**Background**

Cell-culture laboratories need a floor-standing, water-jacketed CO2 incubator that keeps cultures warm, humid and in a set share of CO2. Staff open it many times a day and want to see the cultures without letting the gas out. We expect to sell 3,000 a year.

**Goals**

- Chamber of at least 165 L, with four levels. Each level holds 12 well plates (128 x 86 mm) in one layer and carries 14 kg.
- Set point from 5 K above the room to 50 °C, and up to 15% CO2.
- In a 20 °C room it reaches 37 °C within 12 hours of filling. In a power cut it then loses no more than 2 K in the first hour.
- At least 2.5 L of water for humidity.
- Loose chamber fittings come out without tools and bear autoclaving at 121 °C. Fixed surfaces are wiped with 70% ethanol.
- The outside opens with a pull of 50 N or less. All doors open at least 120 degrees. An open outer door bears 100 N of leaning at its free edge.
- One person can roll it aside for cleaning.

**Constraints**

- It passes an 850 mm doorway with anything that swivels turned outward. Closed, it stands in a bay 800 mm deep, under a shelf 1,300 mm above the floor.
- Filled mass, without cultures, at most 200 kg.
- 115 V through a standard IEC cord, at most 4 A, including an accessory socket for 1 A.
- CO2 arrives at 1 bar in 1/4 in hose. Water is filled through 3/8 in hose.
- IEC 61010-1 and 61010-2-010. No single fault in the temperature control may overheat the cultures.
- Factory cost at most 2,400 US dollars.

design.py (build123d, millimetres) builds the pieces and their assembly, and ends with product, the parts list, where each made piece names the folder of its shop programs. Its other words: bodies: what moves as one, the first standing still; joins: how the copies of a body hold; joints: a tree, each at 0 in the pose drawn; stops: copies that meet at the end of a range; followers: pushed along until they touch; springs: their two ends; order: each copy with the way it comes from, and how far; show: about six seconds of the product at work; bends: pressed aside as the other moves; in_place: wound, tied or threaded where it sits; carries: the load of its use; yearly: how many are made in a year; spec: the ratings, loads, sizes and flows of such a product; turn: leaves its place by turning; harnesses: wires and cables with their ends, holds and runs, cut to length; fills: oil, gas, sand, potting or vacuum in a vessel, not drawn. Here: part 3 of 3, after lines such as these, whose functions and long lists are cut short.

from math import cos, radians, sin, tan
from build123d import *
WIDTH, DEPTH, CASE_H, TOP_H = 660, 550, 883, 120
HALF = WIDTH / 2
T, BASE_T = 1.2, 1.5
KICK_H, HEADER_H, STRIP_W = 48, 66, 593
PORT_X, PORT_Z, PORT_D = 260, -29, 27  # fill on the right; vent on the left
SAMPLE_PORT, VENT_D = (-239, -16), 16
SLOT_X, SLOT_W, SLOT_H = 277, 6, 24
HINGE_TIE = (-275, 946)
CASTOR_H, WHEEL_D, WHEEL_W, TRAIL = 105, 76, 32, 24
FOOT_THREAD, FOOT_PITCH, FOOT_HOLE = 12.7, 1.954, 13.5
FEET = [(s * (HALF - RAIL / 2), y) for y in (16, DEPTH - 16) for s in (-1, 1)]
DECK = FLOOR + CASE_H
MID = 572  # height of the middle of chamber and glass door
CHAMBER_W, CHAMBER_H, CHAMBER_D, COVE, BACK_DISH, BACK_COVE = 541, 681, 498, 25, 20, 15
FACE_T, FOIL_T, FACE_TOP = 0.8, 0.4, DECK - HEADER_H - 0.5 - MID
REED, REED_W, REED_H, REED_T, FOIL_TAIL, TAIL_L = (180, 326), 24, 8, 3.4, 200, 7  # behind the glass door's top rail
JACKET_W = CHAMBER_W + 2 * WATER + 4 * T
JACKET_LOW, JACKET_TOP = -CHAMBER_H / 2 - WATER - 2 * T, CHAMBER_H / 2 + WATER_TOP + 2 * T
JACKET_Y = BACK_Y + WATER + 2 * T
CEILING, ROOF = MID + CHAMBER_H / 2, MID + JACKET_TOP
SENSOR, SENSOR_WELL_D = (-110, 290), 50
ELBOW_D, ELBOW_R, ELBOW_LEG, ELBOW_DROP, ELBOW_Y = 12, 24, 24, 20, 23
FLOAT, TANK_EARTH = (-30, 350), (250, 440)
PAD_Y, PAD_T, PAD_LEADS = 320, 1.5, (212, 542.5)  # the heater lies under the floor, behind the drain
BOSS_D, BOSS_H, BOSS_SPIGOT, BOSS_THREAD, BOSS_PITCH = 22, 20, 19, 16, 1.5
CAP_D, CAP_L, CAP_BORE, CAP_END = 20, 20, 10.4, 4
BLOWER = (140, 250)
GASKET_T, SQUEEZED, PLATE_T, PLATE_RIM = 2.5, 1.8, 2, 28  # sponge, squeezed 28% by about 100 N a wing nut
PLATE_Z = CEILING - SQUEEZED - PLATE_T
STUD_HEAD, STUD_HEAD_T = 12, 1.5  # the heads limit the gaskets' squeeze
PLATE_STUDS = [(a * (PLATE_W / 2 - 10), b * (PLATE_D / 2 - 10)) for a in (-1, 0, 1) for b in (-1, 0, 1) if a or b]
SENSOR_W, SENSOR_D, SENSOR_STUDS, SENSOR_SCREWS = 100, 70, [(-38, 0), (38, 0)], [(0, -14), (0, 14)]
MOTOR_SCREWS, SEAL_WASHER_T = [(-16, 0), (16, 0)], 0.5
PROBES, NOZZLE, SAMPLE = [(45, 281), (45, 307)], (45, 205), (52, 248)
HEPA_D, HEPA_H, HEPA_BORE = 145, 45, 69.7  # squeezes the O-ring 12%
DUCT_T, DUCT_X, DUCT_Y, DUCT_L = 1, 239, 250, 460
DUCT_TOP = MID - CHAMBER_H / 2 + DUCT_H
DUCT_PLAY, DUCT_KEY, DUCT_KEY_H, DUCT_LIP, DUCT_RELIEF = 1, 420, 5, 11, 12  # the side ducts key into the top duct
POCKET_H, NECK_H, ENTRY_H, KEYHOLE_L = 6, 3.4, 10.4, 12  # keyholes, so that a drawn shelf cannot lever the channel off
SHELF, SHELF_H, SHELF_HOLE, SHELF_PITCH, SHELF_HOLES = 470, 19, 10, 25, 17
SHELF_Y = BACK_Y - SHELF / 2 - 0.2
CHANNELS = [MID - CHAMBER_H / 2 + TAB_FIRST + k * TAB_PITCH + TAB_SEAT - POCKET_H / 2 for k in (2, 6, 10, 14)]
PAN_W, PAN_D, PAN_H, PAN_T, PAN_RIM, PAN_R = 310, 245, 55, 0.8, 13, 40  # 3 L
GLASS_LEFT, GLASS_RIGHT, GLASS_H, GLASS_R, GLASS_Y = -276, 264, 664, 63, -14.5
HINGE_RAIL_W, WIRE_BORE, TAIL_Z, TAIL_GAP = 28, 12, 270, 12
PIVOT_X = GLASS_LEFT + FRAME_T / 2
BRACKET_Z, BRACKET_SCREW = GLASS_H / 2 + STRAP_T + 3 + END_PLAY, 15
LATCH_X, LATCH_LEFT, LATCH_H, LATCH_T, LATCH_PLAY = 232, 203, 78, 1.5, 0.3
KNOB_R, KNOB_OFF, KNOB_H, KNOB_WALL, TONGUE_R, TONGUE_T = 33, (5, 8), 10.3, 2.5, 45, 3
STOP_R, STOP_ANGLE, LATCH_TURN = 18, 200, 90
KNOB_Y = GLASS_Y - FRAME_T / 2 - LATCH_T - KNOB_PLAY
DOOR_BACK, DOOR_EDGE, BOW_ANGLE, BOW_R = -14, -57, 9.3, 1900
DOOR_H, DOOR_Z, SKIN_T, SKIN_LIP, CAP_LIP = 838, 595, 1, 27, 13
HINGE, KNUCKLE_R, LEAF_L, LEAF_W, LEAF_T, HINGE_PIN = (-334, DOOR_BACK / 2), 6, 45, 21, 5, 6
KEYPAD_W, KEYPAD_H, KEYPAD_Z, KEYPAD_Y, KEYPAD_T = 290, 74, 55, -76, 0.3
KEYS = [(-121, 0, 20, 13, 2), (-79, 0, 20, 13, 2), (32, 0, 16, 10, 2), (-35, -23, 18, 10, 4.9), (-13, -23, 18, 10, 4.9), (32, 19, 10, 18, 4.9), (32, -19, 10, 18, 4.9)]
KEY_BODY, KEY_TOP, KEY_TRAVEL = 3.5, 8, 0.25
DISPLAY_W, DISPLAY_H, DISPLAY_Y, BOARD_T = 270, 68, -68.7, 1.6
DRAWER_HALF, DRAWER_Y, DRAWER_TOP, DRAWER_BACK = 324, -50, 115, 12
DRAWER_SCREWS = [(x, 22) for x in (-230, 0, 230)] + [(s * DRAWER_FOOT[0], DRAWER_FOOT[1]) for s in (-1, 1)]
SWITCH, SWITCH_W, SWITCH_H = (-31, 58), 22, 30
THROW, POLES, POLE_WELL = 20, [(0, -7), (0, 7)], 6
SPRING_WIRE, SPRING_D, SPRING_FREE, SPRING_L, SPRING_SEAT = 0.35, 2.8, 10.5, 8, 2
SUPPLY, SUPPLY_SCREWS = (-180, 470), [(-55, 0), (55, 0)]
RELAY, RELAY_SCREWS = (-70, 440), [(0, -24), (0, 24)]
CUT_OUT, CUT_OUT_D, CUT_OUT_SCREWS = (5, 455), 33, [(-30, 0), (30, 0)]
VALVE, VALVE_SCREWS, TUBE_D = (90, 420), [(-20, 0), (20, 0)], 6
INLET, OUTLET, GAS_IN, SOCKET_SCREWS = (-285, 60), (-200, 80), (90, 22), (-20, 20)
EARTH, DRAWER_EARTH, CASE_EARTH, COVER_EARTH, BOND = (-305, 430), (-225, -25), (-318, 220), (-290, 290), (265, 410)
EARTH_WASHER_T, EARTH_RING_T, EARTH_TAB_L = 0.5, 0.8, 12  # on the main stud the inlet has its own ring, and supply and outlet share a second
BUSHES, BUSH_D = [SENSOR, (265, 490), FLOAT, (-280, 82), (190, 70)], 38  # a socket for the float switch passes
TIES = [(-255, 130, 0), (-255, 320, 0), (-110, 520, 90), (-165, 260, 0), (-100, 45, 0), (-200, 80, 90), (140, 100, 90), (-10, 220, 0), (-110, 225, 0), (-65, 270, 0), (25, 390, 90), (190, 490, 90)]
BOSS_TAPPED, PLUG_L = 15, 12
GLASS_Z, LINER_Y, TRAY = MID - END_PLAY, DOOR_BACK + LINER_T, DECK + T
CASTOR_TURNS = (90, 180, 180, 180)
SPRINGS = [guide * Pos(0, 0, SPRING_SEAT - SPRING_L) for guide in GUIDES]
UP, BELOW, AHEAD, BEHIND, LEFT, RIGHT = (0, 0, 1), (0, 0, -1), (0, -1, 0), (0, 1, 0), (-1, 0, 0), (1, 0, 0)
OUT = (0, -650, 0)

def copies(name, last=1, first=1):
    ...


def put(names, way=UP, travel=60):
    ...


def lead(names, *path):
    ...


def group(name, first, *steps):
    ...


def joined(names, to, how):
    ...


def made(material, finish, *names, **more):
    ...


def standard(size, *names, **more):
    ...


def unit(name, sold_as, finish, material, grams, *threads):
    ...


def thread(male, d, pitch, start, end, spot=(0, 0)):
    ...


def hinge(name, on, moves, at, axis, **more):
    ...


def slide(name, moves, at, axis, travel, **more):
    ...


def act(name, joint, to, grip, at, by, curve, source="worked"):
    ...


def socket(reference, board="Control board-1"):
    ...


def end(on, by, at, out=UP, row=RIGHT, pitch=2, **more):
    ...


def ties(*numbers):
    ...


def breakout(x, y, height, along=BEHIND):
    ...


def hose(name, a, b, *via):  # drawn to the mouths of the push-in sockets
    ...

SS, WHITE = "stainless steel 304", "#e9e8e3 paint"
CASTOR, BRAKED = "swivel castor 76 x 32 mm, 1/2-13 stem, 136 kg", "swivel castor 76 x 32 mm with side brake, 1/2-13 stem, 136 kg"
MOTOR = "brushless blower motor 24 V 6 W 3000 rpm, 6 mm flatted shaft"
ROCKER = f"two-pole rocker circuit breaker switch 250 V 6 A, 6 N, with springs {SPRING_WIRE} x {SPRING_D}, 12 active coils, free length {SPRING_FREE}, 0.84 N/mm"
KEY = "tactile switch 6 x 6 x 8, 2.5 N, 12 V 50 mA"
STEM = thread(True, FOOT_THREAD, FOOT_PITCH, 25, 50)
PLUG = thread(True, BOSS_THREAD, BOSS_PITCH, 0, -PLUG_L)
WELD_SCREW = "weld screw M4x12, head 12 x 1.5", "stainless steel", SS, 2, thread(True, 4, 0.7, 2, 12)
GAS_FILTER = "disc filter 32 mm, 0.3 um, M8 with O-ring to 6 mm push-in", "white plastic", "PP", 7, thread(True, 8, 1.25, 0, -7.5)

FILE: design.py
WHEELS = [("Castor", 1), ("Braked", 1), ("Braked", 2), ("Castor", 2)]
AXLES = [Pos(x, y, WHEEL_D / 2) * Rot(0, 0, turn) * Pos(0, TRAIL) for (x, y), turn in zip(FEET, CASTOR_TURNS)]
OUTER_SWING, GLASS_SWING = 189, 151  # neither door has a stop of its own; each range ends short of a knock on the case or the other door
USUAL = "usual for such a bought part"
KNOB_GRIP = (LATCH_X + 4, KNOB_Y - KNOB_H - 3, GLASS_Z + 20)
OPEN = {"outer door": 150, "latch": LATCH_TURN, "glass door": 100}
LIVE, NEUTRAL, GROUND = "AWG18 black", "AWG18 white", "AWG18 green-yellow"
GAS_Z, MOTOR_Z, LEADS_Z, TAIL_END = DECK + GAS_IN[1], PLATE_Z + PLATE_T, ROOF + BOSS_H + 16, (T + TAIL_L, MID + FACE_TOP - 0.5)
PLATE_NUTS = len(PLATE_STUDS + SENSOR_STUDS)
CLICKS = [[f"Rocker plunger-{k}", f"Contact blade-{k}"] for k in (1, 2)]

HARNESSES = [
    {"name": "Mains", "after": "Earth washer-2",
     "ends": {"inlet": end("Mains inlet-1", "spade 6.3", (INLET[0], DEPTH - 30, DECK + INLET[1]), AHEAD, pitch=9),
              "outlet": end("Outlet-1", "spade 6.3", (OUTLET[0], DEPTH - 30, DECK + OUTLET[1]), AHEAD, pitch=9),
              "switch": end("Mains switch-1", "spade 4.8", (24 - DRAWER_HALF, SWITCH[0], DECK + SWITCH[1]), RIGHT, UP, 7),
              "supply": end("Power supply-1", "ferrule", (SUPPLY[0] - 25, SUPPLY[1] - 64.5, TRAY + 9), AHEAD, pitch=9.5),
              "relay": end("Heater relay-1", "ferrule", (RELAY[0], RELAY[1] + 29, TRAY + 14), BEHIND, pitch=25),
              "cut-out": end("Cut-out relay-1", "spade 6.3", (CUT_OUT[0] - 12, CUT_OUT[1] + CUT_OUT_D / 2, TRAY + 30), BEHIND, pitch=10),
              "earth": end("Earth stud-1", "ring M4", (*EARTH, TRAY + EARTH_WASHER_T), AHEAD, UP),
              "drawer": end("Earth stud-2", "ring M4", (*DRAWER_EARTH, TRAY + T + EARTH_WASHER_T), BEHIND, UP)},
     "holds": ties(1, 2, 3) | {"y0": breakout(-255, 35, 30), "y1": breakout(-255, 355, 14), "y2": breakout(-245, 440, 50), "y3": breakout(-75, 520, 14, RIGHT)},
     "runs": [["switch", 95, "y0"], ["drawer", 72, "y0"], {"via": ["y0", 102, "t1", 197, "t2"], "cover": "sleeve"}, ["t2", 37, "y1", 100, "y2", 195, (-180, 480, TRAY + 45), "t3", 38, "y3", 90, "cut-out"],
              ["y1", 75, "supply"], ["y1", 90, "earth"], ["y2", 85, "inlet"], ["y2", 95, "outlet"], ["y3", 50, "relay"]],
     "wires": [["L", "inlet.1", "switch.1", LIVE, 3.6], ["N", "inlet.3", "switch.3", NEUTRAL, 3.6], ["PE", "inlet.2", "earth.1", GROUND],
               ["L1", "switch.2", "supply.1", LIVE, 3.6], ["L1", "supply.1", "outlet.1", LIVE, 2.3], ["L1", "outlet.1", "relay.1", LIVE, 1.3], ["HEAT", "relay.2", "cut-out.1", "AWG18 red", 1.3],
               ["N1", "switch.4", "supply.2", NEUTRAL, 3.6], ["N1", "supply.2", "outlet.3", NEUTRAL, 2.3], ["N1", "outlet.3", "cut-out.2", NEUTRAL, 1.3],
               ["PE", "inlet.2", "drawer.1", GROUND], ["PE", "earth.1", "supply.3", GROUND], ["PE", "earth.1", "outlet.2", GROUND]]},
    {"name": "Jacket heater", "after": "@tank",
     "ends": {"pad": end("Jacket heater-1", "lead", (*PAD_LEADS, MID + JACKET_LOW - 4), RIGHT, UP, 3),
              "cut-out": end("Cut-out relay-1", "spade 6.3", (CUT_OUT[0] + 12, CUT_OUT[1] + CUT_OUT_D / 2, TRAY + 30), BEHIND, pitch=10, after="@deck")},
     "holds": {"t12": ties(12)["t12"] | {"after": "@deck"}} | {name: {"by": "tape", "on": "Back batt-1", "at": (JACKET_W / 2 + 3.5, JACKET_Y + 6, z), "along": UP} for name, z in (("low", 320), ("middle", 610), ("high", 900))},
     "runs": [{"via": ["pad", 215, (290, PAD_LEADS[1], MID + JACKET_LOW - 4), "low", 300, "middle", 300, "high", 235, (295, 520, 990), (*BUSHES[1], DECK), "t12", 205, (90, 515, TRAY + 40), "cut-out"], "cover": "sleeve"}],
     "wires": [["PAD_L", "cut-out.1", "pad.1", "AWG18 silicone red", 1.3], ["PAD_N", "cut-out.2", "pad.2", "AWG18 silicone white", 1.3]]},
    {"name": "Tank earth", "after": "Earth washer-5", "runs": [["tank", 155, (BUSHES[1][0], BUSHES[1][1] - 9, DECK), "deck"]], "wires": [["PE", "tank.1", "deck.1", GROUND]],
     "ends": {"tank": end("Tank stud-1", "ring M4", (*TANK_EARTH, ROOF + STUD_HEAD_T + EARTH_WASHER_T), BEHIND, UP),
              "deck": end("Earth stud-4", "ring M4", (*BOND, TRAY + EARTH_WASHER_T), BEHIND, UP, after="Earth washer-4")}},
    {"name": "Cover earth", "after": "Earth washer-3", "runs": [["stud", 240, (-250, 250, TRAY + 40), "tab"]], "wires": [["PE", "stud.1", "tab.1", GROUND]],
     "ends": {"stud": end("Earth stud-3", "ring M4", (*CASE_EARTH, TRAY + EARTH_WASHER_T), RIGHT, UP),
              "tab": end("Earth tab-1", "spade 6.3", (*COVER_EARTH, DECK + TOP_H - T - EARTH_TAB_L), BELOW)}},
    {"name": "Supply", "after": "@deck", "holds": ties(4), "runs": [["supply", 145, "t4", 155, "board"]],
     "ends": {"board": socket("J1"), "supply": end("Power supply-1", "ferrule", (SUPPLY[0] + 15, SUPPLY[1] - 64.5, TRAY + 9), AHEAD, pitch=9.5)},
     "wires": [["+24V_IN", "supply.1", "board.1", "AWG18 red", 4.5], ["GND", "supply.2", "board.2", "AWG18 blue", 4.5]]},
    {"name": "Display", "after": "@controls", "holds": ties(5), "runs": [["board", 62, "t5", 125, "display"]],
     "ends": {"board": socket("J2"), "display": socket("J1", "Display board-1")},
     "wires": [[net, f"board.{k}", f"display.{k}", f"AWG24 {colour}", 0.2] for k, net, colour in ((1, "+5V", "red"), (2, "GND", "black"), (3, "SDA", "yellow"), (4, "SCL", "green"))]},
    {"name": "Glass heater", "after": "Tie mount-13",
     "ends": {"board": socket("J3") | {"fitted_in_place": True}, "film": end("Glass heater-1", "lead", (PIVOT_X, GLASS_Y, GLASS_Z + TAIL_Z + 5))},
     "holds": ties(6) | {"hinge": {"tie": "Tie mount-13", "at": (HINGE_TIE[0], -8, HINGE_TIE[1]), "along": UP}},
     "runs": [["film", 110, (PIVOT_X, GLASS_Y, MID + BRACKET_Z), "hinge", 220, (-SLOT_X, T, DECK - HEADER_H + 4), (*BUSHES[3], DECK), "t6", 105, "board"]],
     "wires": [["+24V", "board.1", "film.1", "AWG22 silicone red", 2.3], ["GLASS", "board.2", "film.2", "AWG22 silicone black", 2.3]]},
    {"name": "Face", "after": "Face frame-1",
     "ends": {"board": socket("J7"), "reed": end("Door switch-1", "lead", (REED[0], *TAIL_END), BEHIND), "foil": end("Face heater-1", "lead", (FOIL_TAIL, *TAIL_END), BEHIND)},
     "holds": ties(7) | {"y": {"at": (BUSHES[4][0], 45, DECK - 35), "along": (0, 1, 1)}},
     "runs": [["reed", 55, "y"], ["foil", 55, "y"], ["y", 110, (*BUSHES[4], DECK), "t7", 165, "board"]],
     "wires": [["FACE_24V", "board.1", "foil.1", "AWG22 red", 1.7], ["FACE", "board.2", "foil.2", "AWG22 brown", 1.7],
               ["DOOR", "board.4", "reed.1", "AWG24 grey", 0.01], ["GND", "board.5", "reed.2", "AWG24 black", 0.01]]},
    {"name": "Blower", "after": "@deck",
     "ends": {"board": socket("J4"), "motor": end("Motor-1", "lead", (*BLOWER, MOTOR_Z + 45)), **{f"probe{k}": end(f"Probe-{k}", "lead", (*spot, MOTOR_Z + 12)) for k, spot in enumerate(PROBES, 1)}},
     "holds": ties(8) | {"y": breakout(40, 270, 12, (1, 1, 0))},
     "runs": [["board", 75, "t8", 80, "y", 160, "motor"], ["y", 140, "probe1"], ["y", 145, "probe2"]],
     "wires": [["+24V", "board.1", "motor.1", "AWG22 red", 0.25], ["GND", "board.2", "motor.2", "AWG22 black", 0.25],
               ["TEMP", "board.3", "probe1.1", "AWG24 white", 0.01], ["GND", "board.4", "probe1.2", "AWG24 black", 0.01],
               ["OVER", "board.5", "probe2.1", "AWG24 orange", 0.01], ["GND", "board.6", "probe2.2", "AWG24 black", 0.01]]},
    {"name": "CO2 sensor", "after": "@deck", "holds": ties(9), "runs": [["board", 80, "t9", 175, (*SENSOR, DECK), "cell"]],
     "ends": {"board": socket("J5"), "cell": end("CO2 sensor-1", "lead", (*SENSOR, MOTOR_Z + 30))},
     "wires": [[net, f"board.{k}", f"cell.{k}", f"AWG24 {colour}", 0.06] for k, net, colour in ((1, "+5V", "red"), (2, "CO2", "white"), (3, "GND", "black"))]},
    {"name": "Rear", "after": "@deck",
     "ends": {"board": socket("J6"), "relay": end("Heater relay-1", "ferrule", (RELAY[0], RELAY[1] - 29, TRAY + 14), AHEAD, pitch=25),
              "float": end("Float switch-1", "lead", (*FLOAT, LEADS_Z)), "valve": end("Gas valve-1", "spade 2.8", (VALVE[0] - 11, VALVE[1], TRAY + 46), LEFT, UP, 7),
              "coil": end("Cut-out relay-1", "spade 6.3", (CUT_OUT[0], CUT_OUT[1] - CUT_OUT_D / 2, TRAY + 30), AHEAD, pitch=12)},
     "holds": ties(10, 11) | {"y": breakout(-65, 310, 12), "y2": breakout(-30, 388, 10, RIGHT)},
     "runs": [["board", 130, "t10", 42, "y", 100, "relay"], ["y", 95, (*FLOAT, DECK), "float"], ["y", 105, (-58, 375, TRAY + 8), "y2", 60, "t11", 75, "valve"], ["y2", 65, "coil"]],
     "wires": [["+5V", "board.1", "relay.1", "AWG24 red", 0.01], ["RELAY", "board.2", "relay.2", "AWG24 brown", 0.01],
               ["FLOAT", "board.3", "float.1", "AWG24 blue", 0.01], ["GND", "board.4", "float.2", "AWG24 black", 0.01],
               ["+24V", "board.5", "coil.1", "AWG22 red", 0.1], ["COIL", "board.6", "coil.2", "AWG22 yellow", 0.1],
               ["+24V", "board.7", "valve.1", "AWG22 orange", 0.1], ["VALVE", "board.8", "valve.2", "AWG22 violet", 0.1]]},
    hose("Gas supply", end("Gas barb-2", "fitting", (GAS_IN[0], DEPTH - T - 19, GAS_Z), AHEAD), end("Gas filter-1", "fitting", (VALVE[0], VALVE[1] + 42, GAS_Z), BEHIND), 69),
    hose("Gas feed", end("Gas valve-1", "fitting", (VALVE[0], VALVE[1] - 28, GAS_Z), AHEAD), end("Gas barb-1", "fitting", (*NOZZLE, MOTOR_Z + 19)), 280, (75, 270, GAS_Z)),
    hose("Gas sample", end("Sample filter-1", "fitting", (*SAMPLE, MOTOR_Z + 28)), end("Sample barb-1", "fitting", (SAMPLE_PORT[0], 2 * T + 19, DECK + SAMPLE_PORT[1]), BEHIND),
         460, (0, 235, DECK - 30), (-200, 150, DECK - 30)),
]

product = {
    "name": "Water-jacketed CO2 incubator, 184 L",
    "yearly": 3000,
    "pieces": {
        **made("steel DC01", WHITE, "Base", "Case", "Kick plate", "Header", "Deck", "Cover", "Drawer front", "Door skin", "Door cap"),
        **made("mild steel S235", WHITE, "Side rail", "Cross rail", "Sleeve"),
        **made(SS, "stainless steel", "Front panel", "Chamber", "Chamber back", "Jacket", "Jacket back", "Motor well", "Sensor well", "Access tube", "Elbow", "Barb", "Bearer", "Stay"),
        **made(SS, "stainless steel", "Blower plate", "Sensor plate", "Top duct", "Side duct", "Channel", "Shelf", "Pan"),
        **made(SS, "stainless steel", "Pivot bracket", "Latch plate", "Keeper plate", "Keeper loop"),
        **made(SS, "stainless steel", "Boss", threads=[thread(False, BOSS_THREAD, BOSS_PITCH, BOSS_H, BOSS_H - BOSS_TAPPED)]),
        **made("PVC", "#e6e2d6 plastic", "Face frame"),
        **made("stainless steel 303", "stainless steel", "Pivot"),
        **made("aluminium 6063-T6", "aluminium", "Spacer", "Door frame", "Hinge rail", "Case leaf", "Door leaf"),
        **made("aluminium 5052-H32", "aluminium", "Corner strap"),
        **made("foam", "#e8d27a foam", "Side batt", "Back batt", "Top batt", "Floor batt", "Door core"),
        **made("silicone", "#dfe6e6 rubber", "Feather gasket", "Stopper"),
        **made("foam", "#dfe6e6 foam", "Blower gasket", "Sensor gasket"),
        **made("rubber EPDM", "black rubber", "Fill cap"),
        **made("rubber EPDM", "#8c8c8c rubber", "Long gasket", "Short gasket"),
        **made("PP", "white plastic", "Scroll"),
        **made("PP-GF30", "white plastic", "Blower wheel"),
        **made("ABS V0", "#e9e8e3 plastic", "Bezel"),
        **made("ABS", "#e9e8e3 plastic", "Door liner"),
        **made("acetal (POM)", "black plastic", "Knob"),
        **made("PET", "#2a4776 plastic", "Keypad"),
        **made("PET", "#14181e plastic", "Window film"),
        **made("FR4", "green", "Display board", "Control board"),
        **standard("TAPPING 4.2x9.5", "Case screw", "Kick screw", "Header screw", "Deck screw", "Bearer screw", "Drawer screw", "Supply screw", "Relay screw", "Valve screw"),
        **standard("TAPPING 4.2x9.5", "Cover screw", finish="blackened steel"),
        **standard("TAPPING 3.5x13", "Bezel screw"),
        **standard("TAPPING 2.2x6.5", "Display screw"),
        **standard("TAPPING 2.9x9.5", "Socket screw"),
        **standard("ISO7045 M3x6", "Board screw"),
        **standard("ISO7045 M3x8", "Motor screw", "Sensor screw", material=SS),  # with a locking patch
        **standard("ISO7045 M4x10", "Hinge screw", material=SS),  # with a locking patch
        **standard("ISO7045 M4x8", "Knob screw", material=SS),  # with a locking patch
        **standard("ISO7045 M5x10", "Bracket screw", "Keeper screw", material=SS),
        **standard("ISO7045 M5x8", "Blanking screw", material="PA6", finish="white plastic"),
        **standard("DIN315 M4", "Plate nut", "Duct nut", "Scroll nut", material=SS),
        **standard("CLINCH M4", "Hinge nut", material=SS),
        **standard("ISO4035 M8", "Lock nut", material=SS),
        **standard("ISO4032 M4", "Earth nut"),
        **standard("STUD M4x12", "Earth stud"),
        **standard("STUD M4x12", "Scroll stud", material="stainless steel 17-4PH"),  # hardened, to clinch into stainless sheet
        **standard("STANDOFF M3x8", "Standoff"),
        **standard("STANDOFF M4x12", "Latch post", material="stainless steel 420"),  # hardened, to clinch into stainless sheet
        **standard("ISO7089 M4", "Knob washer", material=SS),
        **standard("ISO2338 6x80", "Hinge pin", material=SS),
        **standard("NYLON M6", "Hinge washer"),
        **standard("NYLON M3", "Seal washer"),
        **unit("Wheel clip", "spring band clip for a 12 mm hub", "stainless steel", "stainless steel 301", 1),
        **unit("Shaft seal", "V-ring for a 6 mm shaft", "black rubber", "rubber EPDM", 0.3),
        **standard("ORING 66x2", "O-ring", material="silicone"),  # 40 Shore A
        **standard("ORING 32x1.5", "Sensor O-ring", material="silicone"),
        **unit("Foot nut", "square weld nut 1/2-13", "steel", "mild steel S235", 18, thread(False, FOOT_THREAD, FOOT_PITCH, 0, 10)),
        **unit("Plate stud", *WELD_SCREW),
        **unit("Tank stud", *WELD_SCREW),
        **unit("Duct stud", "weld screw M4x60, head 12 x 1.5", "stainless steel", SS, 7, thread(True, 4, 0.7, 30, 60)),
        **unit("Insert", "blind weld insert M5", "stainless steel", SS, 2, thread(False, 5, 0.8, T, -12)),
        **unit("Tube plug", "ribbed plug for 38 mm square tube", "black plastic", "LDPE", 7),
        **unit("Castor stem", CASTOR, "zinc steel", "mild steel S235", 130, STEM),
        **unit("Castor fork", CASTOR, "zinc steel", "mild steel S235", 240),
        **unit("Castor wheel", CASTOR, "black plastic", "PA6", 140),
        **unit("Braked stem", BRAKED, "zinc steel", "mild steel S235", 130, STEM),
        **unit("Braked fork", BRAKED, "zinc steel", "mild steel S235", 280),
        **unit("Braked wheel", BRAKED, "black plastic", "PA6", 140),
        **unit("Drain coupling", "valved quick coupling, 12 mm compression end, for a 1/4 in barb insert", "white plastic", "acetal (POM)", 20),
        **unit("Jacket heater", "self-adhesive double-insulated silicone heater mat 115 V 150 W, with 65 C thermostat and thermal fuse", "#b5482f rubber", "silicone", 380),
        **unit("Face heater", "self-adhesive foil heater 24 V 40 W, with thermal fuse", "aluminium", "PET", 90),
        **unit("Pane", "toughened glass 3 mm to EN 12150, cut to 518 x 658, edges ground", "clear", "soda-lime glass", 2540),
        **unit("Glazing channel", "glazing channel for 12 mm, 2.3 m", "#9a9a9a rubber", "rubber EPDM", 150),
        **unit("Cover seal", "self-adhesive closed-cell foam tape 9 x 4.8", "black foam", "foam", 5),
        **unit("Bezel seal", "self-adhesive closed-cell foam tape 9 x 3", "black foam", "foam", 3),
        **unit("Float switch", "float switch 24 V, M16x1.5 sealed plug", "white plastic", "PP", 15, PLUG),
        **unit("Door switch", "flat reed switch 24 V, 10 to 15 AT, with printed tail", "white plastic", "PET", 2),
        **unit("Switch magnet", "neodymium magnet 10 x 4 x 1.5, magnetised along its length", "nickel", "neodymium magnet", 0.5),
        **unit("Motor", MOTOR, "steel", "mild steel S235", 260, *[thread(False, 3, 0.5, 0, 8, spot) for spot in MOTOR_SCREWS]),
        **unit("Motor shaft", MOTOR, "stainless steel", SS, 11),
        **unit("Probe", "thermistor probe 10k, M8 sealed bulkhead", "stainless steel", SS, 12, thread(True, 8, 1.25, 0, -9)),
        **unit("Gas barb", "bulkhead fitting M8 with O-ring, 1/4 in barb to 6 mm push-in, 10 bar", "stainless steel", SS, 16, thread(True, 8, 1.25, 0, -9)),
        **unit("Sample barb", "short bulkhead fitting M8, 1/4 in barb to 6 mm push-in", "stainless steel", SS, 14, thread(True, 8, 1.25, 0, -6)),
        **unit("CO2 sensor", "thermal conductivity CO2 sensor 0-20%, 5 V 0.3 W", "stainless steel", SS, 70, *[thread(False, 3, 0.5, 0, 8, spot) for spot in SENSOR_SCREWS]),
        **unit("HEPA filter", "HEPA cartridge 145 x 45, 99.97% at 0.3 um", "white plastic", "PP", 140),
        **unit("Vent filter", "disc filter 25 mm, 0.3 um", "white plastic", "PP", 3),
        **unit("Gas filter", *GAS_FILTER),
        **unit("Sample filter", *GAS_FILTER),
        **unit("Gas valve", "solenoid valve, normally closed, 24 V 2 W, 7 bar, 0.5 mm orifice, M8 to 6 mm push-in", "black plastic", "PA6-GF30", 110, {"male": False, "d": 8, "pitch": 1.25, "from": [0, 14, GAS_IN[1] - T], "to": [0, 6, GAS_IN[1] - T]}),
        **unit("Power supply", "enclosed power supply 115 V to 24 V 130 W, fused, with feet", "aluminium", "aluminium 5052-H32", 400),
        **unit("Cut-out relay", "two-pole power relay 250 V 20 A, normally open, 24 V 1.9 W coil", "black plastic", "PBT-GF30 V0", 90),
        **unit("Heater relay", "solid-state relay 240 V 10 A, 3-32 V input", "black plastic", "PBT-GF30 V0", 90),
        **unit("Mains inlet", "IEC C14 filtered inlet with 5 A fuse", "black plastic", "PA6 V0", 45),
        **unit("Outlet", "NEMA 5-15R accessory outlet", "black plastic", "PA6 V0", 20),
        **unit("Mains switch", ROCKER, "black plastic", "PA6 V0", 20),
        **unit("Rocker", ROCKER, "black plastic", "PA6 V0", 3),
        **unit("Rocker plunger", ROCKER, "white plastic", "PA6 V0", 0.06),
        **unit("Rocker spring", ROCKER, "steel", "spring steel", 0.08),
        **unit("Contact blade", ROCKER, "brass", "brass C260", 0.4),
        **unit("Key switch", KEY, "black plastic", "PA6", 0.2),
        **unit("Key plunger", KEY, "black plastic", "PA6", 0.1),
        **unit("Message display", "16-character LED display module, I2C, 5 V 0.3 W", "black plastic", "PC", 10),
        **unit("Number display", "3-digit LED display module, I2C with address pin, 5 V 0.2 W", "black plastic", "PC", 7),
        **unit("Glass heater", "transparent film heater 24 V 56 W with bus bars and thermal fuse", "clear", "PET", 120),
        **unit("Pivot bearing", "snap-in flanged nylon bearing 3/8 x 1/2 in", "white plastic", "PA6", 1),
        **unit("Long magnet", "flexible ferrite magnet strip 9 x 3 x 780", "black rubber", "ferrite magnet", 78),
        **unit("Short magnet", "flexible ferrite magnet strip 9 x 3 x 599", "black rubber", "ferrite magnet", 60),
        **unit("Earth tab", "weld tab 6.3 x 0.8", "zinc steel", "steel DC01", 2),
        **unit("Earth washer", "toothed lock washer M4", "stainless steel", "stainless steel 301", 0.1),
        **unit("Wave washer", "light wave spring washer 8.4 x 16 x 0.2, 15 N", "stainless steel", "stainless steel 301", 0.2),
        **unit("Bushing", "snap bushing for a 38 mm hole", "black plastic", "PA6", 1),
        **unit("Tie mount", "adhesive cable tie mount 19 x 19", "white plastic", "PA6", 1),
    },
    "bodies": {
        "cabinet": ["Base-1"],
        "outer door": ["Door skin-1", *copies("Door cap", 2), "Door core-1", "Door liner-1", *copies("Short gasket", 2), *copies("Long gasket", 2), *copies("Short magnet", 2),
                       *copies("Long magnet", 2), *copies("Door leaf", 2), *copies("Hinge screw", 8, 5), *copies("Hinge nut", 8, 5)],
        "glass door": ["Hinge rail-1", *copies("Pane", 2), "Spacer-1", "Glass heater-1", "Glazing channel-1", "Door frame-1", *copies("Corner strap", 2), "Switch magnet-1",
                       *copies("Pivot", 2), "Latch plate-1", "Latch post-1", "Wave washer-1", "Knob washer-1", "Knob screw-1"],
        "knob": ["Knob-1"],
        "rotor": ["Motor shaft-1", "Blower wheel-1", "Shaft seal-1", "Wheel clip-1"],
        "rocker": ["Rocker-1", *copies("Rocker spring", 2)],
        **{f"plunger {k}": [f"Rocker plunger-{k}"] for k in (1, 2)},
        "pan": ["Pan-1"],
        "filter": ["HEPA filter-1"],
        "fill cap": ["Fill cap-1"],
        **{f"key {k}": [plunger] for k, plunger in enumerate(copies("Key plunger", len(KEYS)), 1)},
        **{f"shelf {k}": [f"Shelf-{k}"] for k in range(1, 5)},
        **{f"fork {k}": [f"{kind} fork-{n}"] for k, (kind, n) in enumerate(WHEELS, 1)},
        **{f"wheel {k}": [f"{kind} wheel-{n}"] for k, (kind, n) in enumerate(WHEELS, 1)},
    },
    "joins": [
        # TIG seams
        *joined(["Chamber-1", "Jacket-1", *copies("Insert", 12)], "Front panel-1", "weld"),
        *joined(["Chamber back-1", "Motor well-1", "Sensor well-1"], "Chamber-1", "weld"),
        *joined(["Jacket back-1", "Motor well-1", "Sensor well-1", *copies("Elbow", 3), "Boss-1", "Tank stud-1", *copies("Bearer", 2)], "Jacket-1", "weld"),
        *joined(["Chamber back-1", "Jacket back-1"], "Access tube-1", "weld"),
        *[[f"Barb-{k}", f"Elbow-{k}", "weld"] for k in (1, 2)],
        *joined("Keeper loop-1", "Keeper plate-1", "weld"),
        *joined(copies("Door cap", 2), "Door skin-1", "weld"),
        *joined(copies("Corner strap", 2), "Door frame-1", "weld"),
        # Stays: stitched to the chamber while it is bare; the jacket goes over them with its seam sprung open, is drawn shut and plug-welded
        *[[stay, wall, "weld"] for stay in copies("Stay", 6) for wall in ("Chamber-1", "Jacket-1")],
        *[[stay, wall, "weld"] for stay in copies("Stay", 8, 7) for wall in ("Chamber back-1", "Jacket back-1")],
        # MIG seams, spot and projection welds
        *[[f"Sleeve-{k}", f"Side rail-{2 - k % 2}", "weld"] for k in range(1, 5)],
        *joined("Earth tab-1", "Cover-1", "weld"),
        *[[a, b, "weld"] for a in copies("Cross rail", 2) for b in copies("Side rail", 2)],
        *joined(copies("Plate stud", PLATE_NUTS) + copies("Duct stud", 2), "Chamber-1", "weld"),
        *joined(copies("Foot nut", 4), "Base-1", "weld"),
        # Pressed and snapped; nuts, studs, standoffs and the latch post are self-clinching
        *[[f"Tube plug-{k}", f"Side rail-{2 - k % 2}", "press"] for k in range(1, 5)],
        *joined([*copies("Hinge nut", 4), "Earth stud-3"], "Case-1", "press"),
        *joined(copies("Hinge nut", 8, 5), "Door skin-1", "press"),
        *joined(copies("Scroll stud", 3), "Blower plate-1", "press"),
        *joined([*copies("Standoff", 4), "Earth stud-1", "Earth stud-4"], "Deck-1", "press"),
        *joined("Earth stud-2", "Drawer front-1", "press"),
        *joined("Latch post-1", "Latch plate-1", "press"),
        *joined(["Blower wheel-1", "Shaft seal-1"], "Motor shaft-1", "press"),
        *joined("Wheel clip-1", "Blower wheel-1", "clamp"),
        *joined("Stopper-1", "Access tube-1", "press"),
        *joined("Vent filter-1", "Stopper-1", "press"),
        *[[f"Hinge pin-{k}", f"Case leaf-{k}", "press"] for k in (1, 2)],
        *[[f"Pivot bearing-{k}", f"Pivot bracket-{k}", "snap"] for k in (1, 2)],
        *joined("Drain coupling-1", "Elbow-3", "press"),  # held by its own compression nut
        *joined("Feather gasket-1", "Front panel-1", "snap"),  # its groove is pushed over the opening's edge and grips it
        *joined("Mains switch-1", "Drawer front-1", "snap"),
        *joined(copies("Bushing", len(BUSHES)), "Deck-1", "snap"),
        # The ducts stand on the chamber's floor; the channels hang locked on their tabs by keyholes
        *joined(copies("Side duct", 2), "Chamber-1", "rests"),
        *joined(copies("Channel", 4), "Side duct-1", "rests"),
        *joined(copies("Channel", 8, 5), "Side duct-2", "rests"),
        *joined([*copies("Side batt", 2), "Top batt-1", "Jacket heater-1"], "Jacket-1", "glue"),
        *joined("Floor batt-1", "Jacket heater-1", "glue"),
        *joined(["Jacket back-1", "Back batt-2"], "Back batt-1", "glue"),
        *joined("Top batt-2", "Top batt-1", "glue"),
        # Glass door: sealant, clear adhesive and retaining compound
        *joined(["Glass heater-1", "Pane-2"], "Spacer-1", "glue"),
        *joined([*copies("Pane", 2), "Door frame-1", "Hinge rail-1"], "Glazing channel-1", "glue"),
        *joined("Glass heater-1", "Pane-1", "glue"),
        *joined(copies("Pivot", 2), "Hinge rail-1", "glue"),
        *joined(["Latch plate-1", "Switch magnet-1"], "Door frame-1", "glue"),
        *joined(["Door core-1", "Door liner-1"], "Door skin-1", "glue"),
        *joined(["Door core-1", *copies("Short gasket", 2), *copies("Long gasket", 2)], "Door liner-1", "glue"),
        *[[a, b, "glue"] for a in copies("Short gasket", 2) for b in copies("Long gasket", 2)],  # mitres
        *[[f"{kind} magnet-{k}", f"{kind} gasket-{k}", "glue"] for kind in ("Short", "Long") for k in (1, 2)],  # slid in freely, and tacked at the ends
        # Adhesive backs
        *joined(["Keypad-1", "Bezel-1"], "Window film-1", "glue"),
        *joined(["Cover seal-1", "Bezel seal-1"], "Drawer front-1", "glue"),
        *joined(["Face heater-1", "Tie mount-13"], "Face frame-1", "glue"),
        *joined(["Face heater-1", "Door switch-1"], "Front panel-1", "glue"),
        *joined(copies("Tie mount", len(TIES)), "Deck-1", "glue"),
        # On the display board
        *joined(["Message display-1", *copies("Number display", 2), *copies("Key switch", len(KEYS))], "Display board-1", "solder"),
    ],
    "joints": [
        hinge("outer door", "cabinet", "outer door", (*HINGE, DOOR_Z), BELOW, range=[0, OUTER_SWING], lifts_off=True, holds_by="hand"),  # shut, its magnets hold it
        hinge("glass door", "cabinet", "glass door", (PIVOT_X, GLASS_Y, MID), BELOW, range=[0, GLASS_SWING], after={"outer door": 150, "latch": LATCH_TURN}, holds_by="hand"),  # shut, the knob holds it behind the keeper
        hinge("latch", "glass door", "knob", (LATCH_X, KNOB_Y, GLASS_Z), AHEAD, range=[0, LATCH_TURN], after={"outer door": 150}, holds_by=["Wave washer-1", "Knob-1"]),
        hinge("blower", "cabinet", "rotor", (*BLOWER, PLATE_Z), UP),
        hinge("mains", "cabinet", "rocker", (-DRAWER_HALF, SWITCH[0], DECK + SWITCH[1]), BELOW, range=[0, THROW], holds_by=CLICKS[0]),
        *[slide(f"plunger {k}", f"plunger {k}", place.position, place.z_axis.direction, 1, on="rocker") for k, place in enumerate(SPRINGS, 1)],
        slide("pan", "pan", (0, DUCT_Y, MID - CHAMBER_H / 2), UP, 40, loose=True, after=OPEN),
        slide("filter", "filter", (*BLOWER, DUCT_TOP), BELOW, 15, comes_out=True, after=OPEN, holds_by=["O-ring-1", "HEPA filter-1"]),
        slide("fill cap", "fill cap", (PORT_X, 0, DECK + PORT_Z), AHEAD, 20, comes_out=True, after={"outer door": 150}, holds_by=["Fill cap-1", "Barb-1"]),
        *[slide(f"key {k}", f"key {k}", (key[0], DISPLAY_Y, DECK + KEYPAD_Z + key[1]), BEHIND, KEY_TRAVEL) for k, key in enumerate(KEYS, 1)],
        *[slide(f"shelf {k}", f"shelf {k}", (0, SHELF_Y, z), AHEAD, SHELF, comes_out=True, after=OPEN) for k, z in enumerate(CHANNELS, 1)],
        *[hinge(f"swivel {k}", "cabinet", f"fork {k}", (*foot, CASTOR_H), UP) for k, foot in enumerate(FEET, 1)],
        *[hinge(f"wheel {k}", f"fork {k}", f"wheel {k}", axle.position, axle.x_axis.direction) for k, axle in enumerate(AXLES, 1)],
    ],
    "stops": [
        {"joint": "latch", "at": 0, "between": ["Knob-1", "Latch plate-1"]},
        {"joint": "latch", "at": LATCH_TURN, "between": ["Knob-1", "Latch plate-1"]},
    ],
    "followers": [{"joint": f"plunger {k}", "between": pair, "toward": -1} for k, pair in enumerate(CLICKS, 1)],
    "springs": [{"copy": f"Rocker spring-{k}", "from": [f"plunger {k}", place.position], "to": ["rocker", (place * Pos(0, 0, SPRING_L)).position]} for k, place in enumerate(SPRINGS, 1)],
    "bends": [["Feather gasket-1", "Pane-1"], ["Shaft seal-1", "Blower plate-1"]],
    "carries": [{"on": [shelf], "newtons": 157} for shelf in copies("Shelf", 4)],
    "fills": [{"in": "Jacket-1", "of": "water", "litres": 43}, {"in": "Pan-1", "of": "water", "litres": 3}],
    "spec": {
        # Mass with the jacket full; watts of the rating plate, with the outlet loaded
        "size": [None, None, DECK + TOP_H], "grams": 167000, "volts": 115, "watts": 410, "hot": {"Jacket heater-1": 65, "Glass heater-1": 45, "Face heater-1": 45},
        "mates": [["Mains inlet-1", "C14"], ["Barb-1", "3/8 in hose"], ["Gas barb-2", "1/4 in hose"], ["Sample barb-1", "1/4 in hose"]],
        "loads": [{"in": "Gas valve-1", "bar": 1}, *[{"in": wall, "bar": 0.01} for wall in ("Chamber-1", "Blower plate-1", "Sensor plate-1")]],  # the chamber is vented
        "wetted": ["Chamber-1", "Chamber back-1", "Pan-1", "Top duct-1", *copies("Side duct", 2), *copies("Channel", 8), *copies("Shelf", 4), "Feather gasket-1"],
        "meets": ["water", "ethanol", "autoclave"],  # only shelves, channels, ducts and pan go in the autoclave
        "range_c": [5, 55],  # it only heats: from 5 K over the room to 55 C
        "flows": [{"of": "water", "bar": 0.1, "in": (PORT_X, ELBOW_Y - 5, DECK + PORT_Z), "out": (-PORT_X, ELBOW_Y - 5, DECK + PORT_Z), "bore": 6}],
        "acts": [
            {"act": "hose on barb", "mate": "1/4 in hose", "from": 0, "to": 14, "hold": "Gas barb-2", "at": (GAS_IN[0], DEPTH - T + 23, GAS_Z), "by": ["stretch of the hose"],
             "curve": [[0, 0], [4, 25], [5, 15], [8, 40], [14, 30]], "source": USUAL},
            act("switch on", "mains", THROW, "Rocker-1", (-DRAWER_HALF - 5, SWITCH[0] + 3.5, DECK + SWITCH[1]), [*copies("Rocker spring", 2), *CLICKS], [[0, 5.9], [6.5, 5.3], [10, 1.7], [13.5, -1.6], [THROW, -2.4]]),
            act("key press", "key 2", KEY_TRAVEL, "Key plunger-2", (KEYS[1][0], DISPLAY_Y - KEY_TOP, DECK + KEYPAD_Z), ["bought latch: the switch's dome"], [[0, 0.5], [0.15, 2.5], [0.2, 1.5], [KEY_TRAVEL, 4]], USUAL),
            act("door", "outer door", 150, "Door skin-1", (HALF - 10, DOOR_BACK, DOOR_Z + DOOR_H / 2 - 4), [*copies("Long magnet", 2), *copies("Short magnet", 2)], [[0, 0], [0.1, 30], [1, 4], [3, 1], [150, 1]]),
            act("turn latch", "latch", LATCH_TURN, "Knob-1", KNOB_GRIP, [["Knob-1", "Keeper loop-1"], "Wave washer-1"], [[0, 250], [15, 250], [40, 40], [88, 40], [90, 400]]),
            act("swing glass open", "glass door", 100, "Knob-1", KNOB_GRIP, [["Pivot-1", "Pivot bearing-1"], "drag of bearings and heater leads"], [[0, 0.3], [100, 0.3]]),
            act("drawer", "shelf 2", 280, "Shelf-2", (0, SHELF_Y - SHELF / 2 + 2, CHANNELS[1] - 7), ["weight", ["Shelf-2", "Channel-2"], ["Shelf-2", "Channel-6"]], [[0, 0], [1, 8], [5, 6], [245, 6], [280, 8]]),
            act("lift", "pan", 40, "Pan-1", (0, DUCT_Y - PAN_D / 2 - PAN_RIM / 2, MID - CHAMBER_H / 2 + PAN_H), [], [[0, 38], [40, 38]]),
            act("pull filter off", "filter", 15, "HEPA filter-1", (BLOWER[0], BLOWER[1] - HEPA_D / 2, DUCT_TOP - HEPA_H + 4), [["O-ring-1", "HEPA filter-1"]], [[0, 0], [0.5, 35], [2, 25], [9, 25], [10, -1.4], [15, -1.4]]),
            act("pull fill cap off", "fill cap", 20, "Fill cap-1", (PORT_X, -CAP_END - 2, DECK + PORT_Z), [["Fill cap-1", "Barb-1"]], [[0, 0], [1, 15], [5, 12], [6, 7], [11, 6], [13, 0], [20, 0]]),
        ],
    },
    "harnesses": HARNESSES,
    "order": [
        group("tank", "Front panel-1",
              put(copies("Insert", 12), AHEAD),
              put("Chamber-1", BEHIND), put("Chamber back-1", BEHIND),
              *[put(copies("Stay", k + 1, k), way) for k, way in ((1, BELOW), (3, LEFT), (5, RIGHT), (7, BEHIND))],
              put("Jacket-1", BEHIND, 560), put("Jacket back-1", BEHIND),
              put(["Motor well-1", "Sensor well-1"]), put("Access tube-1", BEHIND),
              put([*copies("Elbow", 2), "Boss-1", "Tank stud-1"]), put(["Elbow-3", *copies("Bearer", 2)], BELOW), put(copies("Barb", 2), AHEAD),
              lead([*copies("Plate stud", PLATE_NUTS), *copies("Duct stud", 2)], (0, 0, -150), OUT),
              put("Drain coupling-1", AHEAD), put("Float switch-1", UP, 80), put("Jacket heater-1", BELOW, 100),
              put("Floor batt-1", BELOW, 100), *[put(batt, UP, 80) for batt in copies("Top batt", 2)], *[put(batt, BEHIND) for batt in copies("Back batt", 2)],
              put("Side batt-1", LEFT), put("Side batt-2", RIGHT)),
        group("case", "Case-1", lead(copies("Hinge nut", 4), (0, 30, 0), (100, 0, 0), OUT), lead("Earth stud-3", (0, 0, -30), (100, 0, 0), OUT)),
        group("cover", "Cover-1", put("Earth tab-1", BELOW, 130)),

        group("dolly", "Side rail-1", put(copies("Cross rail", 2), RIGHT), put("Side rail-2", RIGHT),
              put(copies("Sleeve", 2), AHEAD), put(copies("Sleeve", 4, 3), BEHIND), put(copies("Tube plug", 2), AHEAD), put(copies("Tube plug", 4, 3), BEHIND)),
        group("deck", "Deck-1",
              put([*copies("Standoff", 4), "Earth stud-1", "Earth stud-4"], BELOW),
              put([*copies("Bushing", len(BUSHES)), *copies("Tie mount", len(TIES)), "Power supply-1", "Heater relay-1", "Cut-out relay-1", "Gas valve-1"], UP, 130),
              put([*copies("Supply screw", 2), *copies("Relay screw", 4), *copies("Valve screw", 2), "Control board-1"], UP, 130),
              put(copies("Board screw", 4), UP, 130), lead("Gas filter-1", (0, 20, 0), (0, 0, 130)),
              lead("Gas barb-2", (0, -30, 0), (0, 0, 130)), lead("Sample barb-1", (0, 20, 0), (0, 0, -40)), put("Lock nut-6", AHEAD),
              put(["Mains inlet-1", "Outlet-1", "Lock nut-5"], BEHIND), put(copies("Socket screw", 4), BEHIND)),
        group("display", "Display board-1", put(["Message display-1", *copies("Number display", 2)], AHEAD),
              *[put([f"Key switch-{k}", f"Key plunger-{k}"], AHEAD) for k in range(1, len(KEYS) + 1)]),
        group("drawer", "Drawer front-1", put(["Mains switch-1", "Rocker-1", *copies("Rocker spring", 2), *CLICKS[0], *CLICKS[1]], LEFT), put("Earth stud-2", BELOW), put(["Cover seal-1", "Bezel seal-1"])),
        group("controls", "Bezel-1", put("@display", BEHIND, 90), put(copies("Display screw", 5), BEHIND, 90), put("Window film-1", AHEAD), put("Keypad-1", AHEAD),
              put("@drawer", BEHIND), put(copies("Bezel screw", 4), BEHIND, 110)),
        group("blower", "Blower plate-1",
              put([*copies("Scroll stud", 3), *copies("Probe", 2), "Gas barb-1", "Sample filter-1"]), put("Blower gasket-1"), put(["Motor-1", "Motor shaft-1"]),
              put([*copies("Seal washer", 2), *copies("Lock nut", 4)], BELOW), put(copies("Motor screw", 2), BELOW),
              *[put(part, BELOW) for part in ("Shaft seal-1", "Blower wheel-1", "Wheel clip-1", "Scroll-1")], put(copies("Scroll nut", 3), BELOW, 80), put("O-ring-1", BELOW)),
        group("sensor", "CO2 sensor-1", put("Sensor O-ring-1", BELOW), put("Sensor plate-1", BELOW), put(copies("Sensor screw", 2), BELOW), put("Sensor gasket-1")),
        group("latch", "Latch plate-1", put("Latch post-1", BEHIND), put("Wave washer-1", AHEAD), put("Knob-1", AHEAD), put("Knob washer-1", AHEAD), put("Knob screw-1", AHEAD)),
        group("frame", "Door frame-1", put("Corner strap-1", BELOW), put("Corner strap-2")),
        group("glass", "Pane-1", put("Glass heater-1", AHEAD), put("Spacer-1", AHEAD), put("Pane-2", AHEAD), {"put": ["Glazing channel-1"], "in_place": "wound"},
              put("@frame", RIGHT, 560), put("Hinge rail-1", LEFT), put("Pivot-1", BELOW), put("Pivot-2"), put("@latch", RIGHT, 90), put("Switch magnet-1", BEHIND)),
        group("low bracket", "Pivot bracket-1", put("Pivot bearing-1")),
        group("top bracket", "Pivot bracket-2", put("Pivot bearing-2", BELOW)),
        group("keeper", "Keeper plate-1", put("Keeper loop-1", AHEAD)),
        *[group(f"{kind} seal {k}", f"{kind} gasket-{k}", put(f"{kind} magnet-{k}", way, 820)) for kind, way in (("Short", RIGHT), ("Long", UP)) for k in (1, 2)],
        *[group(f"hinge {k}", f"Case leaf-{k}", put(f"Hinge pin-{k}"), put(f"Hinge washer-{k}")) for k in (1, 2)],
        group("door", "Door skin-1", lead(copies("Hinge nut", 8, 5), (0, -10, 0), (40, 0, 0), (0, 60, 0)), put("Door cap-1", BELOW), put("Door cap-2"),
              put("Door core-1", BEHIND, 90), put("Door liner-1", BEHIND),
              *[put(f"@{kind} seal {k}", BEHIND) for kind in ("Short", "Long") for k in (1, 2)],
              put(copies("Door leaf", 2), BEHIND), put(copies("Hinge screw", 8, 5), BEHIND)),
        {"put": ["Base-1"]}, put(copies("Foot nut", 4)), put("@tank", UP, 80), put(copies("Bearer screw", 4), BELOW),
        lead("@case", (0, -1, 0), (0, 0, 900)), put(copies("Case screw", 3), LEFT), put(copies("Case screw", 6, 4), RIGHT),
        put("Earth washer-5", UP, 130), put("Earth nut-5", UP, 130),
        put("@dolly", BELOW), *[put([f"{kind} {part}-{n}" for part in ("stem", "fork", "wheel")], BELOW) for kind, n in WHEELS],
        lead("@blower", (0, 0, -130), (-30, 0, 0), OUT), lead("@sensor", (0, 0, -130), OUT), lead(copies("Plate nut", PLATE_NUTS), (0, 0, -130), (-20, 0, 0), OUT),
        put("@deck"), put([*copies("Deck screw", 6), *copies("Earth washer", 4, 3)], UP, 130), put(copies("Earth nut", 4, 3), UP, 130),
        *[put(part, AHEAD) for part in ("Face heater-1", "Door switch-1", "Face frame-1", ["Header-1", "Kick plate-1"])], put([*copies("Header screw", 4), *copies("Kick screw", 2)], AHEAD),
        put("@controls", UP, 130), put(copies("Drawer screw", len(DRAWER_SCREWS)), UP, 130),
        *[step for part in ("washer", "nut") for step in (put(f"Earth {part}-1", UP, 130), lead(f"Earth {part}-2", (0, 0, 20), (0, 90, 0), (0, 0, 130)))],
        lead("Top duct-1", (40, 0, -70), OUT) | {"turn": {"at": (-CHAMBER_W / 2, 0, DUCT_TOP), "axis": BEHIND, "angle": 40}}, lead(copies("Duct nut", 2), (0, 0, -60), OUT),
        *[lead(f"Side duct-{k}", (-s * 21, 0, -30), (-s * 30, 0, 0), OUT) | {"turn": {"at": (s * DUCT_X, 0, DUCT_TOP - DUCT_LIP), "axis": (0, s, 0), "angle": 35}} for k, s in ((1, -1), (2, 1))],
        lead("Stopper-1", OUT), lead("Vent filter-1", OUT),
        *[lead(copies("Channel", k + 3, k), (0, 0, 1.75), (0, KEYHOLE_L, 0), (0, 0, 3.4), (x, 0, 0), OUT) for k, x in ((1, 30), (5, -30))],
        lead("HEPA filter-1", (0, 0, -30), OUT), lead("Pan-1", (0, 0, 45), OUT), put("Feather gasket-1", AHEAD), put(copies("Shelf", 4), AHEAD, 560),
        put([*copies("Blanking screw", 6), "Fill cap-1", "@low bracket"], AHEAD, 110), put(copies("Bracket screw", 2), AHEAD, 110),
        lead("@glass", (0, 0, 10), (0, -110, 0)), lead("@top bracket", (0, 0, 10), (0, -110, 0)), put([*copies("Bracket screw", 4, 3), "Tie mount-13"], AHEAD, 110),
        lead("@keeper", (0, -1, 0), (15, 0, 0), (0, -110, 0)), put(copies("Keeper screw", 2), AHEAD, 110),
        put("@cover", UP, 130), put(copies("Cover screw", 2), LEFT), put(copies("Cover screw", 4, 3), RIGHT),
        put("@hinge 1", AHEAD, 110), put("@hinge 2", AHEAD, 110), put(copies("Hinge screw", 4), AHEAD, 110),
        lead("@door", (0, 0, 50), (-100, 0, 0)) | {"turn": {"at": (*HINGE, 0), "axis": BELOW, "angle": 150}},
    ],
    "show": [
        {"light": True, "move": {"blower": 720}, "seconds": 0.8},
        {"move": {"outer door": 150}, "seconds": 1.3},
        {"move": {"latch": LATCH_TURN}, "seconds": 0.6},
        {"move": {"glass door": 100}, "seconds": 1.2},
        {"move": {"shelf 2": 280}, "seconds": 1},
        {"move": {"shelf 2": 0}, "seconds": 1},
    ],
}
